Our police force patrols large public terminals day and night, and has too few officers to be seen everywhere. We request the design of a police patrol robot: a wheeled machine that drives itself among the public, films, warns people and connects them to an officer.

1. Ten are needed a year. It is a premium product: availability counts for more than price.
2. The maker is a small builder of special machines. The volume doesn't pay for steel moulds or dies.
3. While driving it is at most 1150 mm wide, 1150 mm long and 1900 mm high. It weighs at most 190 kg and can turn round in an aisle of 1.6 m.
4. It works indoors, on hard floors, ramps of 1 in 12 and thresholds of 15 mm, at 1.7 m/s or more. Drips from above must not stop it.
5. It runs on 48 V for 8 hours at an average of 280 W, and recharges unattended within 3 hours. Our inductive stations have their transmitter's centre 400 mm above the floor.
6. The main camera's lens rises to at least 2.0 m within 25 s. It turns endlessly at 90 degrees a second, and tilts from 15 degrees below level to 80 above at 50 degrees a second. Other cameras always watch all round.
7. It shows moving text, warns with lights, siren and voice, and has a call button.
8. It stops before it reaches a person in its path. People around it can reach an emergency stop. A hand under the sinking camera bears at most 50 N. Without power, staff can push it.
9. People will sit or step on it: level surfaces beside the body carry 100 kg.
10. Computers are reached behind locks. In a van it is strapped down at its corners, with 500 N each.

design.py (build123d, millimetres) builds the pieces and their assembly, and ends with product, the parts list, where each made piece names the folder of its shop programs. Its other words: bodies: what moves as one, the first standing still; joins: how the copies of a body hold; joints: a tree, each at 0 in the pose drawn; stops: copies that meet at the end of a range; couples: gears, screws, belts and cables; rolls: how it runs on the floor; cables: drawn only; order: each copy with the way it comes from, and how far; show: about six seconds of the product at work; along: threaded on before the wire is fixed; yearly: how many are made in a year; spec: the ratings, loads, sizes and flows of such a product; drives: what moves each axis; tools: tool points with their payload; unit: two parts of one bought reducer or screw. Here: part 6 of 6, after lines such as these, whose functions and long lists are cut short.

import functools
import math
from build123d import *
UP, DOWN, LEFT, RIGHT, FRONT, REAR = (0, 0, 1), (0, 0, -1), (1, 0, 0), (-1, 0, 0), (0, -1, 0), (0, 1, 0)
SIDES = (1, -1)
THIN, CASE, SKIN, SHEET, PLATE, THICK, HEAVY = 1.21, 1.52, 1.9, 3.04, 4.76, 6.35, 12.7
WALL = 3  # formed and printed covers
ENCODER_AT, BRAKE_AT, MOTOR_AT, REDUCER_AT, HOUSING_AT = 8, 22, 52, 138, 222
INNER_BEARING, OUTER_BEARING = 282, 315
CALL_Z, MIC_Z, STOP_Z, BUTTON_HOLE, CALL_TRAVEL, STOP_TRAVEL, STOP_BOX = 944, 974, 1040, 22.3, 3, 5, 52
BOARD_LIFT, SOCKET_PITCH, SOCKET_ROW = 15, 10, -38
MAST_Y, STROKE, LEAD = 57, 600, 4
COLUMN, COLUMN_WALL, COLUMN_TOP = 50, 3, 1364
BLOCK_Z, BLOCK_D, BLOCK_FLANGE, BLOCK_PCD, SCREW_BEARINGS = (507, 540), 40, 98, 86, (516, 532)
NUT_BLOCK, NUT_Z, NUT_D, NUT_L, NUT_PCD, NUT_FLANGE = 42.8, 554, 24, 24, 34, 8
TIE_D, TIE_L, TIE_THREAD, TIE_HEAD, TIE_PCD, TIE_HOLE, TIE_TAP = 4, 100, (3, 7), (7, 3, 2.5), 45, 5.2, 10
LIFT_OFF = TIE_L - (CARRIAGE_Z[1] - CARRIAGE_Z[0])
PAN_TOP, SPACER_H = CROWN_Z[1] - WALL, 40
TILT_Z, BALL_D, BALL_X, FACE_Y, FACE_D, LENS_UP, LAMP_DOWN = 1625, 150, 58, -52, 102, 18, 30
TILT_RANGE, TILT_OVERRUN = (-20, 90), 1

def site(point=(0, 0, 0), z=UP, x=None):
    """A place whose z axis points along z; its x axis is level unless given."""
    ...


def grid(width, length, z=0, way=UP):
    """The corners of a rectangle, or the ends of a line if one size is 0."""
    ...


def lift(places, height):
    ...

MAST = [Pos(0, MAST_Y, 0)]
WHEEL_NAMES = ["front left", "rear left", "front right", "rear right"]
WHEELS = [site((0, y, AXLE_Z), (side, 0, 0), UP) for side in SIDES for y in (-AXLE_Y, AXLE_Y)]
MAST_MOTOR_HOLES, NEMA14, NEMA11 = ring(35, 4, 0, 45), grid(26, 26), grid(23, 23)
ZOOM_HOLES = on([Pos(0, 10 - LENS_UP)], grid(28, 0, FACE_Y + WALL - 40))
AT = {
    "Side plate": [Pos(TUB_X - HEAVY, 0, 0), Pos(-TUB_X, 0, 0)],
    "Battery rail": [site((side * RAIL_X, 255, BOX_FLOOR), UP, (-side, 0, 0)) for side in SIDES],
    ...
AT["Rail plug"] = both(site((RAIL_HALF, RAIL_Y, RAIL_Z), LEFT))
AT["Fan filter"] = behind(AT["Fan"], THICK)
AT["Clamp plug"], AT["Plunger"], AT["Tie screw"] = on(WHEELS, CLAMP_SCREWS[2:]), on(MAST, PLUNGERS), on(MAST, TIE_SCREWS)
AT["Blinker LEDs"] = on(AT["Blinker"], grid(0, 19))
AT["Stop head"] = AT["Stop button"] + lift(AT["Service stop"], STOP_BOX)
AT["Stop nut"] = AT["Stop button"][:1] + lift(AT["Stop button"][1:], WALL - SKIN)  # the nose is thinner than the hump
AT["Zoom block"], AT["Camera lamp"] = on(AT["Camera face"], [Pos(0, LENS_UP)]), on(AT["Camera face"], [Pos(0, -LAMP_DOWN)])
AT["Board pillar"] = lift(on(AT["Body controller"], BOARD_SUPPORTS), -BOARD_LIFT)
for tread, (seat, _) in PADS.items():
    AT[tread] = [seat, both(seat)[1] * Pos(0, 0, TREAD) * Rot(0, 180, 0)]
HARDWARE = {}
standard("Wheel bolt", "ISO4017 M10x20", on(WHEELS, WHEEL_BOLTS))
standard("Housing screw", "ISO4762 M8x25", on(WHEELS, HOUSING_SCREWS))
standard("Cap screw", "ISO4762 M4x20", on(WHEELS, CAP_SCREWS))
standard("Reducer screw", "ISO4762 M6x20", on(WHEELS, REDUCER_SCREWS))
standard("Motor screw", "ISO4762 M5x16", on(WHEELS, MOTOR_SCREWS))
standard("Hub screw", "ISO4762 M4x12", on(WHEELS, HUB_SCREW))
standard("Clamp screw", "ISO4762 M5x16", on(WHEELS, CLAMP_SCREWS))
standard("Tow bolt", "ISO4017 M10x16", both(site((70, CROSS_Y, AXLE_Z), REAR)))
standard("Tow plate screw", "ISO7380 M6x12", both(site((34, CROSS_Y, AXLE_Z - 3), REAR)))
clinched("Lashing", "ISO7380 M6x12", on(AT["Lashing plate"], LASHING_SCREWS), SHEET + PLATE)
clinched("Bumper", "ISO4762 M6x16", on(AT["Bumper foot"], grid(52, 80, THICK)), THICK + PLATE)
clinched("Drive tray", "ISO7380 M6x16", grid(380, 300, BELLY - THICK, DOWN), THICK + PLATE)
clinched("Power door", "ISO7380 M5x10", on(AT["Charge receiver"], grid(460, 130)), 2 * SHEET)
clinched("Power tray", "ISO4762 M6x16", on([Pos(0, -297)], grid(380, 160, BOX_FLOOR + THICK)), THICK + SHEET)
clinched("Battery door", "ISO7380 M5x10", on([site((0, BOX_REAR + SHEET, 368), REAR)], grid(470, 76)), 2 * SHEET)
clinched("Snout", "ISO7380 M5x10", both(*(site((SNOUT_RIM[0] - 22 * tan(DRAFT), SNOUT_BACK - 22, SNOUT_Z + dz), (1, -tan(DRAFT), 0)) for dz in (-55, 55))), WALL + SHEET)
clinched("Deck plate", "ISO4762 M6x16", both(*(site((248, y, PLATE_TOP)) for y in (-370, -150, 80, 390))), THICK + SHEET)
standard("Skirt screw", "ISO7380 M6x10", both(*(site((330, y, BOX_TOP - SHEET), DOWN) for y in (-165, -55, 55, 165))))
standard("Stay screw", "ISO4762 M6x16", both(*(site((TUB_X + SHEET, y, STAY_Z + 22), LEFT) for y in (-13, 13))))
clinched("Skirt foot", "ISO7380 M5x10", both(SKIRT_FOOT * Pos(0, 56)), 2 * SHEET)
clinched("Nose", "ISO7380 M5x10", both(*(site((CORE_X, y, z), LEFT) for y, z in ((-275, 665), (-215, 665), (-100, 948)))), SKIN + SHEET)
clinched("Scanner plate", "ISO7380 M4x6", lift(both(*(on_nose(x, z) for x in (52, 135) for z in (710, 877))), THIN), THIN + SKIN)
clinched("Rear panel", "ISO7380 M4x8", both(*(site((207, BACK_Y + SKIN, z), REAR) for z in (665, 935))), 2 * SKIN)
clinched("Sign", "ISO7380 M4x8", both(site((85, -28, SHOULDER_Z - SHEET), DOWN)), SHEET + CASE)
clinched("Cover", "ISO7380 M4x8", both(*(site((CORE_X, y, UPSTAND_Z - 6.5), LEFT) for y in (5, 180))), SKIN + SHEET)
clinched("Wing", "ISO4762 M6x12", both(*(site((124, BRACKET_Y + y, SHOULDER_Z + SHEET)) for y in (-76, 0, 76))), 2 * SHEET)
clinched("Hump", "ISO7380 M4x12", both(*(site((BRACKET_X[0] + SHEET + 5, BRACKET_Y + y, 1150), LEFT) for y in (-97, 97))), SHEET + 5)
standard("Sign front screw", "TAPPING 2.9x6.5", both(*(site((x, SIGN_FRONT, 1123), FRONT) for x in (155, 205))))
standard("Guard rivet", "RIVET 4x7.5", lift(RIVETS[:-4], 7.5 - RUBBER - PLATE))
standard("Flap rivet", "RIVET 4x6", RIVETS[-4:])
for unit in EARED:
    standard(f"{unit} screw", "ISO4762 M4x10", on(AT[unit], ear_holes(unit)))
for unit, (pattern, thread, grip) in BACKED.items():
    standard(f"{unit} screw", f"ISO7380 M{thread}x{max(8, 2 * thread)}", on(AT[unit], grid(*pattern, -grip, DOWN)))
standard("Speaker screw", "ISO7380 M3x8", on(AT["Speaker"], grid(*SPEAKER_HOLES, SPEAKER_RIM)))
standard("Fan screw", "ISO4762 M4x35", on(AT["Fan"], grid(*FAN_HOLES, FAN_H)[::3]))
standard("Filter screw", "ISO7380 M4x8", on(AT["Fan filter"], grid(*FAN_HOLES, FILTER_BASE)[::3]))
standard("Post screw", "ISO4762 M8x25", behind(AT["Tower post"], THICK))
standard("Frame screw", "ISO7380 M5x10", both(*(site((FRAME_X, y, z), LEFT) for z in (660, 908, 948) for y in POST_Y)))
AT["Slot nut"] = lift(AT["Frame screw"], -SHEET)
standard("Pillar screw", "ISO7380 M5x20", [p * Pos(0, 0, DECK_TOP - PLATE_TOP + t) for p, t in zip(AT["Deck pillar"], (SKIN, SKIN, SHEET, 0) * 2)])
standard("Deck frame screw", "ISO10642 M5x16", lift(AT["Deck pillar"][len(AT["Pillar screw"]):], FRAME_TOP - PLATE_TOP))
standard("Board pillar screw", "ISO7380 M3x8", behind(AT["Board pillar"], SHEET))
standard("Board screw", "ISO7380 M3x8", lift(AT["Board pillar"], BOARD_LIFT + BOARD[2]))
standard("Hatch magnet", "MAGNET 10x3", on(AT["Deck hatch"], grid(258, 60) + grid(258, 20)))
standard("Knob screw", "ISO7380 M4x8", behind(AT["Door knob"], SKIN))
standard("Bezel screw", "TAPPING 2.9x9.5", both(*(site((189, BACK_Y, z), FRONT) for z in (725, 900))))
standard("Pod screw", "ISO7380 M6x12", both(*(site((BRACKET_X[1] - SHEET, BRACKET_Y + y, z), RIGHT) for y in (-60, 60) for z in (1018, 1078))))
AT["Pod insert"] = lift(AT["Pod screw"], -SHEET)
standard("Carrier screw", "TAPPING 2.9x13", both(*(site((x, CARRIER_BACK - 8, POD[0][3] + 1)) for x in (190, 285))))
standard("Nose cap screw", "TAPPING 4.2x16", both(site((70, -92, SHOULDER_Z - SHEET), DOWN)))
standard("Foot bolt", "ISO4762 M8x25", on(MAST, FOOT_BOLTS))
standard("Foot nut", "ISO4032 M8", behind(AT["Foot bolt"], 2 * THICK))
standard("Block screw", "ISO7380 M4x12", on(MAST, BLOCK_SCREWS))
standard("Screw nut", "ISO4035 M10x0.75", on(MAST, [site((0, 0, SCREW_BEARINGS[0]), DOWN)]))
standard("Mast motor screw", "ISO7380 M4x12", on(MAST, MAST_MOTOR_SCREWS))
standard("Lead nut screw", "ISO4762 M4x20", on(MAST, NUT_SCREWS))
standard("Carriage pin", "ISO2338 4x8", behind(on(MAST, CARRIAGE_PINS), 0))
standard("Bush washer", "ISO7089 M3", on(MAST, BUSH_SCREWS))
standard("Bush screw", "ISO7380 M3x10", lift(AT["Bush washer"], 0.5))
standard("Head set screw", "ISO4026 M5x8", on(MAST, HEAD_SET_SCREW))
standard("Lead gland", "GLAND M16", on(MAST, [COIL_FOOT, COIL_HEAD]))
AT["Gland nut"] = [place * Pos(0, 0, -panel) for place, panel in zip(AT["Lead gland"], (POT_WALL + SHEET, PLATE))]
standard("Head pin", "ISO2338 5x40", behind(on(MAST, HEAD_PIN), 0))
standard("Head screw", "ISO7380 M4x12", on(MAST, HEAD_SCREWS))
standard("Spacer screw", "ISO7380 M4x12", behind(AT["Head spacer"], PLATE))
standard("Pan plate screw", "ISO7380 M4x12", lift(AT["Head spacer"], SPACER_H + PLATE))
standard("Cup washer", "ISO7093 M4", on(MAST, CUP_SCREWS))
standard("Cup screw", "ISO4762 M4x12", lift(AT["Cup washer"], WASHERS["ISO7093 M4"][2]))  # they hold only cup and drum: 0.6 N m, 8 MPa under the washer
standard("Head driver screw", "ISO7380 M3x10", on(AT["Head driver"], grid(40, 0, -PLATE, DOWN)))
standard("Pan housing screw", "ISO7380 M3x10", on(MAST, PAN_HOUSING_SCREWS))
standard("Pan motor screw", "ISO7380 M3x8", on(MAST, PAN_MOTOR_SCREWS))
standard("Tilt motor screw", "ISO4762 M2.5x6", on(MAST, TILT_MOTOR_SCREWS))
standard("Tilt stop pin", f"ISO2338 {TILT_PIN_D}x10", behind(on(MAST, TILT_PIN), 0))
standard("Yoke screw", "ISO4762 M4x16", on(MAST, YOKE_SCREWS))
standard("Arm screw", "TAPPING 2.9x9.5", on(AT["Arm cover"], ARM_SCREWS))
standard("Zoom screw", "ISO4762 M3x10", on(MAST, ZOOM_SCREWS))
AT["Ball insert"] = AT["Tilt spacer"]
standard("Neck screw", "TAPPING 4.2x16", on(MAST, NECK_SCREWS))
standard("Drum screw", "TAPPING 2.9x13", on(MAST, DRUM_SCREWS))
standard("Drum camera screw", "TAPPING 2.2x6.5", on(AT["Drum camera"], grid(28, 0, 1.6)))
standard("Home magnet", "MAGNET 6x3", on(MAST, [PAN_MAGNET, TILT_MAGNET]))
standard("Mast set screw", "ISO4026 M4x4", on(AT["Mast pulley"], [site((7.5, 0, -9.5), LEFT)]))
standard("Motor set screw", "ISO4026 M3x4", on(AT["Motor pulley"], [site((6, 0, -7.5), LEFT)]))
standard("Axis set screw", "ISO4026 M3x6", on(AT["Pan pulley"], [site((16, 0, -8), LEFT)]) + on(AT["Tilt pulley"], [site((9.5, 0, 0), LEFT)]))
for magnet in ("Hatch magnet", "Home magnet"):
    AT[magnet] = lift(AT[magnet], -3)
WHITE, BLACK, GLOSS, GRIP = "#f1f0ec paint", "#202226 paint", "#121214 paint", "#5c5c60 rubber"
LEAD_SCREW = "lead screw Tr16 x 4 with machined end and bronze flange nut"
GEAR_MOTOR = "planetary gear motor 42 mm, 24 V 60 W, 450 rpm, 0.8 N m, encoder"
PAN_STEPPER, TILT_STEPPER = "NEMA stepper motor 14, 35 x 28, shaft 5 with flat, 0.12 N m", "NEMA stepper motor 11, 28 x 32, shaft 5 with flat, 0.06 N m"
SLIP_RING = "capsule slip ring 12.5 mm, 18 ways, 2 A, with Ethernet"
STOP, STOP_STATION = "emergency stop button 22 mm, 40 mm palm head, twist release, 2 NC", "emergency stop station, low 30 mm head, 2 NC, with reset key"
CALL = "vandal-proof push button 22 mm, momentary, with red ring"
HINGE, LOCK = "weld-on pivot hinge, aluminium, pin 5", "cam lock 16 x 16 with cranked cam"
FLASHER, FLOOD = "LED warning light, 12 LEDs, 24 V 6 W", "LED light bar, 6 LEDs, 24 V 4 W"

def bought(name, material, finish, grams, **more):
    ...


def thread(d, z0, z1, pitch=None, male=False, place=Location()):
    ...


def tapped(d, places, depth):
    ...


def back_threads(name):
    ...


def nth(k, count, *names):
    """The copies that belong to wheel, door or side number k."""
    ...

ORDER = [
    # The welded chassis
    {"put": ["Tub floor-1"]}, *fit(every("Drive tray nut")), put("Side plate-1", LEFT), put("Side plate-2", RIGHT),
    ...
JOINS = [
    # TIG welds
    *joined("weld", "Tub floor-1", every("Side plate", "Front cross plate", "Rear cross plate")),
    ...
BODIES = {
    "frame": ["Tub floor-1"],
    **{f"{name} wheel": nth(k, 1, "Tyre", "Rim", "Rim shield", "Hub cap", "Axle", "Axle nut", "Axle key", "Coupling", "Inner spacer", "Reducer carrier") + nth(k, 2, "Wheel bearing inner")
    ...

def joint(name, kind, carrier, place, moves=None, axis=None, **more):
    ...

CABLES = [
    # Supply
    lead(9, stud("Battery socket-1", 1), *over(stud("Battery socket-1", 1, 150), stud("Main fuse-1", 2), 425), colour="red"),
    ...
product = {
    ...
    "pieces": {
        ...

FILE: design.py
        "Corner lamp": bought("LED marker lamp, red, 24 V 1 W", "PC", "#f0182c plastic", 28, threads=back_threads("Corner lamp")),
        "Depth camera": bought("stereo depth camera 90 x 25 x 25, USB, 5 V", "aluminium", "black plastic", 72, threads=back_threads("Depth camera")),
        "Slot nut": bought("slot nut M5 for 30 mm profile, slot 8", "steel", "zinc steel", 9, threads=[thread(5, -0.5, -6.2)]),
        "Computer": bought("fanless industrial computer 24 V 60 W", "aluminium", "dark grey paint", 2300, threads=back_threads("Computer")),
        "Router": bought("mobile and Wi-Fi router with network switch and GNSS receiver, 12 V 10 W", "aluminium", "grey paint", 520, threads=back_threads("Router")),
        "Mast driver": bought("DC motor position controller 24 V 10 A, CAN", "aluminium", "aluminium", 190, threads=back_threads("Mast driver")),
        "Service stop": bought(STOP_STATION, "PC", "yellow plastic", 140, threads=back_threads("Service stop")),
        "Service stop head": bought(STOP_STATION, "PA6", "red plastic", 9),
        "Board pillar": bought("hexagon standoff M3 x 15", "brass", "brass", 2, threads=[thread(3, 0, BOARD_LIFT)]),
        "Laser scanner": bought("safety laser scanner PL d, 270 degrees, fields to 5 m, range 20 m, 24 V 8 W", "aluminium", "black plastic", 1100, threads=back_threads("Laser scanner")),
        "Amplifier": bought("audio amplifier 24 V, 2 x 15 W, with microphone input", "aluminium", "dark grey paint", 380, threads=back_threads("Amplifier")),
        "Call button": bought(CALL, "aluminium", "red paint", 22, threads=[thread(22, -0.5, -14, 1, True)]),
        "Call key": bought(CALL, "stainless steel", "stainless steel", 8),
        "Call nut": bought("panel nut M22 x 1", "brass", "nickel", 4, threads=[thread(22, -SKIN, -SKIN - 3, 1)]),
        "Microphone": bought("electret microphone in a rubber boot, 14 x 8", "rubber", "black rubber", 2),
        "Hinge pin": bought(HINGE, "aluminium 6061", WHITE, 14),
        "Hinge eye": bought(HINGE, "aluminium 6061", WHITE, 7),
        "Lock barrel": bought(LOCK, "zinc", "chrome", 12, threads=[thread(16, 0, -16, 1, True)]),
        "Lock plug": bought(LOCK, "zinc", "chrome", 17),
        "Lock nut": bought(LOCK, "steel", "zinc steel", 2, threads=[thread(16, -SKIN, -SKIN - 3, 1)]),
        "Door knob": bought("mushroom knob 20, M4", "stainless steel", "stainless steel", 20, threads=[thread(4, 0, 9)]),
        "Rear screen": bought("open-frame LCD monitor 360 x 184, 12 V 12 W", "steel", "#26262a plastic", 1100, threads=back_threads("Rear screen")),
        "LED matrix": bought("amber LED matrix 64 x 16 with controller, 12 V 20 W", "PC", "#35331f plastic", 850, threads=back_threads("LED matrix")),
        "Light sensor": bought("ambient light sensor with window, 36 x 22", "PC", "black plastic", 8),
        "Stop button": bought(STOP, "PA6", "yellow plastic", 42, threads=[thread(22, -0.5, -14, 1.5, True)]),
        "Stop head": bought(STOP, "PA6", "red plastic", 14),
        "Stop nut": bought("panel nut M22 x 1.5", "PA6", "grey plastic", 2, threads=[thread(22, -WALL, -WALL - 3, 1.5)]),
        "Blinker": bought(FLASHER, "PC", "#c4c6c8 plastic", 120, threads=back_threads("Blinker")),
        "Blinker LEDs": bought(FLASHER, "PC", "#4a4d55 plastic", 4),
        "Light bar": bought(FLOOD, "aluminium", "#d8d2c2 plastic", 110, threads=back_threads("Light bar")),
        "Satellite antenna": bought("GNSS antenna 146 mm, self-adhesive", "ASA", "white plastic", 330),
        "Radio antenna": bought("4 x 4 mobile and Wi-Fi dome antenna 132 mm, self-adhesive", "ASA", "black plastic", 420),

        "Rear camera": bought("reversing camera, USB, 5 V, self-adhesive", "ABS", "dark grey plastic", 20),
        "Screw bearing outer": {"bought": "BEARING 6000"},
        "Screw bearing inner": {"bought": "BEARING 6000"},
        "Lead screw": bought(LEAD_SCREW, "steel", "steel", 850, threads=[thread(10, SCREW_BEARINGS[0] - 8, SCREW_BEARINGS[0] + 1, 0.75, True)]),
        "Lead nut": bought(LEAD_SCREW, "bronze", "bronze", 145),
        "Tie screw": bought("shoulder screw 4 x 100, M3, with locking patch", "steel", "blackened steel", 11, threads=[thread(TIE_THREAD[0], 0, -TIE_THREAD[1], male=True)]),
        "Wiper": bought("wiper ring 30 x 38 x 5", "rubber NBR", "black rubber", 3),
        "Mast motor": bought(GEAR_MOTOR, "steel", "zinc steel", 520, threads=tapped(4, lift(MAST_MOTOR_HOLES, -8), 8)),
        "Mast rotor": bought(GEAR_MOTOR, "steel", "steel", 230),
        "Mast pulley": bought("HTD 3M pulley with one set screw, 24 teeth, bore 8", "aluminium", "aluminium", 15, threads=tapped(4, [site((4, 0, -9.5), LEFT)], 4)),
        "Mast belt": bought("timing belt HTD 3M, 9 wide, 225 long", "rubber", "black rubber", 5, flexible=True),
        "Limit sensor": bought("inductive sensor M8 x 1, 2 mm on all metals, 24 V, with lock nut", "brass", "nickel", 14, threads=[thread(8, -2.8, 0, 1, True)]),
        "Drum camera": bought("board camera 36 x 30, wide angle, 5 V", "FR4", "black plastic", 16),
        "Head spacer": bought("hexagon standoff M4 x 40", "steel", "zinc steel", 13, threads=[thread(4, 0, SPACER_H)]),
        "Head driver": bought("two-axis stepper controller, motors 24 V 1.2 A, logic 12 V, with two-port Ethernet switch", "aluminium", "dark grey paint", 55, threads=tapped(3, grid(40, 0), 7)),
        "Pan bearing outer": {"bought": "BEARING 6804"},
        "Pan bearing inner": {"bought": "BEARING 6804"},
        "Spindle nut": bought("slotted shaft nut KM4, M20 x 1, self-locking", "steel", "steel", 19, threads=[thread(20, 0, 6, 1)]),
        "Pan motor": bought(PAN_STEPPER, "steel", "black paint", 110, threads=tapped(3, lift(NEMA14, -4), 4)),
        "Pan rotor": bought(PAN_STEPPER, "steel", "steel", 30),
        "Tilt motor": bought(TILT_STEPPER, "steel", "black paint", 85, threads=tapped(2.5, lift(NEMA11, -2.5), 2.5)),
        "Tilt rotor": bought(TILT_STEPPER, "steel", "steel", 25),
        "Motor pulley": bought("GT2 pulley with one set screw, 16 teeth, bore 5", "aluminium", "aluminium", 3, threads=tapped(3, [site((2.5, 0, -7.5), LEFT)], 4)),
        "Pan pulley": bought("timing pulley GT2, 60 teeth, 6 mm belt, bore 20", "aluminium", "aluminium", 28, threads=tapped(3, [site((10, 0, -8), LEFT)], 6)),
        "Tilt pulley": bought("hubless timing pulley GT2, 60 teeth, bore 8", "aluminium", "aluminium", 26, threads=tapped(3, [site((4, 0, 0), LEFT)], 14)),
        "Pan belt": bought("timing belt GT2, 6 wide, 180 long", "rubber", "black rubber", 1.4, flexible=True),
        "Tilt belt": bought("timing belt GT2, 6 wide, 300 long", "rubber", "black rubber", 2.3, flexible=True),
        "Slip ring": bought(SLIP_RING, "PBT", "black plastic", 8),
        "Slip ring core": bought(SLIP_RING, "PBT", "black plastic", 3),
        "Tilt bearing outer": {"bought": "BEARING 688"},
        "Tilt bearing inner": {"bought": "BEARING 688"},
        "Cable bearing outer": {"bought": "BEARING 6802"},
        "Cable bearing inner": {"bought": "BEARING 6802"},
        "Cable sleeve": bought("silicone sleeving 10 x 0.5", "silicone", "grey rubber", 0.4),
        "Core grommet": bought("rubber grommet 6 x 10, groove 4.8", "rubber", "black rubber", 0.6),
        "Blanking grommet": bought("blanking grommet 60, groove 6.4", "rubber", "black rubber", 18),
        "Gland nut": bought("gland lock nut M16 x 1.5", "brass", "nickel", 3, threads=[thread(16, 0, -3, 1.5)]),
        "Grommet": bought("rubber grommet 4 x 6.4, groove 4.8", "rubber", "black rubber", 0.3),
        "Home sensor": bought("Hall sensor, potted, 5 V", "PBT", "black plastic", 1),
        "Zoom block": bought("zoom camera block 20 x, sealed lens, 12 V 4 W", "aluminium", "#101218 plastic", 240, threads=tapped(3, ZOOM_HOLES, 6)),
        "Camera lamp": bought("infrared LED spot 16 mm, 12 V 1 W", "aluminium", "#4a4530 plastic", 8),
        **{name: {"bought": designation} for name, designation in HARDWARE.items()},
    },
    "bodies": BODIES,
    "joins": JOINS,
    "joints": [
        *(joint(f"{name} {part}", "hinge", "frame", place * Pos(0, 0, along), axis=LEFT) for name, place in zip(WHEEL_NAMES, WHEELS) for part, along in (("wheel", OUTER_BEARING), ("rotor", REDUCER_AT))),
        joint("mast", "slide", "frame", MAST[0] * Pos(0, 0, NUT_Z), "lead nut", range=[0, STROKE]),
        joint("lift-off", "slide", "lead nut", MAST[0] * Pos(0, 0, COLUMN_TOP), "mast", range=[0, LIFT_OFF], holds_by="load"),  # the tie screws' lost motion
        joint("mast screw", "hinge", "frame", AT["Screw bearing outer"][1]),
        joint("mast rotor", "hinge", "frame", AT["Mast motor"][0], axis=UP),
        joint("pan", "hinge", "mast", AT["Pan bearing outer"][1], "yoke"),
        joint("pan rotor", "hinge", "mast", AT["Pan motor"][0]),
        joint("tilt", "hinge", "yoke", AT["Cable trunnion"][0], "camera", range=list(TILT_RANGE)),
        joint("tilt rotor", "hinge", "yoke", AT["Tilt motor"][0], axis=RIGHT),
        *(item for k, side in enumerate(("left", "right")) for item in (
            joint(f"{side} door", "hinge", "frame", AT["Hinge pin"][2 * k], axis=(0, 0, SIDES[k]), range=[0, 90], after={f"{side} lock": 90}),
            joint(f"{side} lock", "hinge", f"{side} door", AT["Lock barrel"][k], axis=RIGHT, range=[0, 90]))),
        joint("stop button", "slide", "frame", AT["Stop head"][0], range=[-STOP_TRAVEL, 0]),
        joint("nose stop", "slide", "frame", AT["Stop head"][1], range=[-STOP_TRAVEL, 0]),
        joint("service stop", "slide", "frame", AT["Stop head"][2], range=[-STOP_TRAVEL, 0]),
        joint("call button", "slide", "frame", AT["Call button"][0], range=[-CALL_TRAVEL, 0]),
    ],
    "stops": [
        {"joint": "lift-off", "at": 0, "between": ["Carriage-1", "Nut block-1"]}, {"joint": "lift-off", "at": LIFT_OFF, "between": ["Carriage-1", "Tie screw-1"]},
        {"joint": "mast", "at": STROKE, "between": ["Stop sleeve-1", "Guide bush-1"]},
        *({"joint": f"{side.lower()} door", "at": angle, "between": [f"Door-{k}", stop]} for k, side in ((1, "Left"), (2, "Right")) for angle, stop in ((0, f"Door stop-{k}"), (90, f"{side} cover-1"))),
    ],
    "couples": [
        *({"follows": f"{name} rotor", "drive": f"{name} wheel", "ratio": 32, "between": nth(k, 1, "Reducer sun", "Reducer carrier"), "unit": True} for k, name in enumerate(WHEEL_NAMES)),
        {"follows": "mast screw", "drive": "mast", "ratio": -360 / LEAD, "between": ["Lead screw-1", "Lead nut-1"], "unit": True},
        {"follows": "mast rotor", "drive": "mast screw", "between": ["Mast pulley-1", "Mast pulley-2"], "belt": "Mast belt-1"},
        {"follows": "pan rotor", "drive": "pan", "between": ["Motor pulley-1", "Pan pulley-1"], "belt": "Pan belt-1"},
        {"follows": "tilt rotor", "drive": "tilt", "between": ["Motor pulley-2", "Tilt pulley-1"], "belt": "Tilt belt-1"},
    ],
    "drives": [
        # 1.27 N m x 32 x 0.94; the driver limits the peak
        *({"joint": f"{name} wheel", "by": nth(k, 1, "Wheel motor", "Wheel rotor"), "rated": 38, "peak": 60, "speed": 562, "brake": True} for k, name in enumerate(WHEEL_NAMES)),
        # 0.8 N m on a lead of 4 mm at an efficiency of 0.32; the screw locks itself. Going down, the driver limits the torque to 0.15 N m
        {"joint": "mast", "by": ["Mast motor-1", "Mast rotor-1"], "rated": 400, "peak": 600, "speed": 30},
        # Half the steppers' holding torque x 3.75
        {"joint": "pan", "by": ["Pan motor-1", "Pan rotor-1"], "rated": 0.22, "peak": 0.4, "speed": 100},
        {"joint": "tilt", "by": ["Tilt motor-1", "Tilt rotor-1"], "rated": 0.11, "peak": 0.2, "speed": 60},
    ],
    "tools": [{"on": "Camera ball-1", "at": [0, MAST_Y + FACE_Y, TILT_Z + LENS_UP], "payload_kg": 0}],  # it carries only its own equipment
    "rolls": {"along": list(FRONT), "wheels": [[f"{name} wheel", f"Tyre-{k + 1}"] for k, name in enumerate(WHEEL_NAMES)]},
    "cables": CABLES,
    "order": ORDER,
    "show": [
        {"move": {"roll": 700}, "seconds": 1.5}, {"light": True, "seconds": 0.5}, {"move": {"mast": STROKE}, "seconds": 2}, {"move": {"pan": 120, "tilt": -20}, "seconds": 1.2},
        {"move": {"pan": -120, "tilt": 45}, "seconds": 1.8}, {"move": {"pan": 0, "tilt": 0, "mast": 0, "roll": 1200}, "seconds": 2},
    ],
    "spec": {"grams": 171000, "size": [None, None, 1700], "volts": 48, "watts": 280, "run_hours": 8},
}
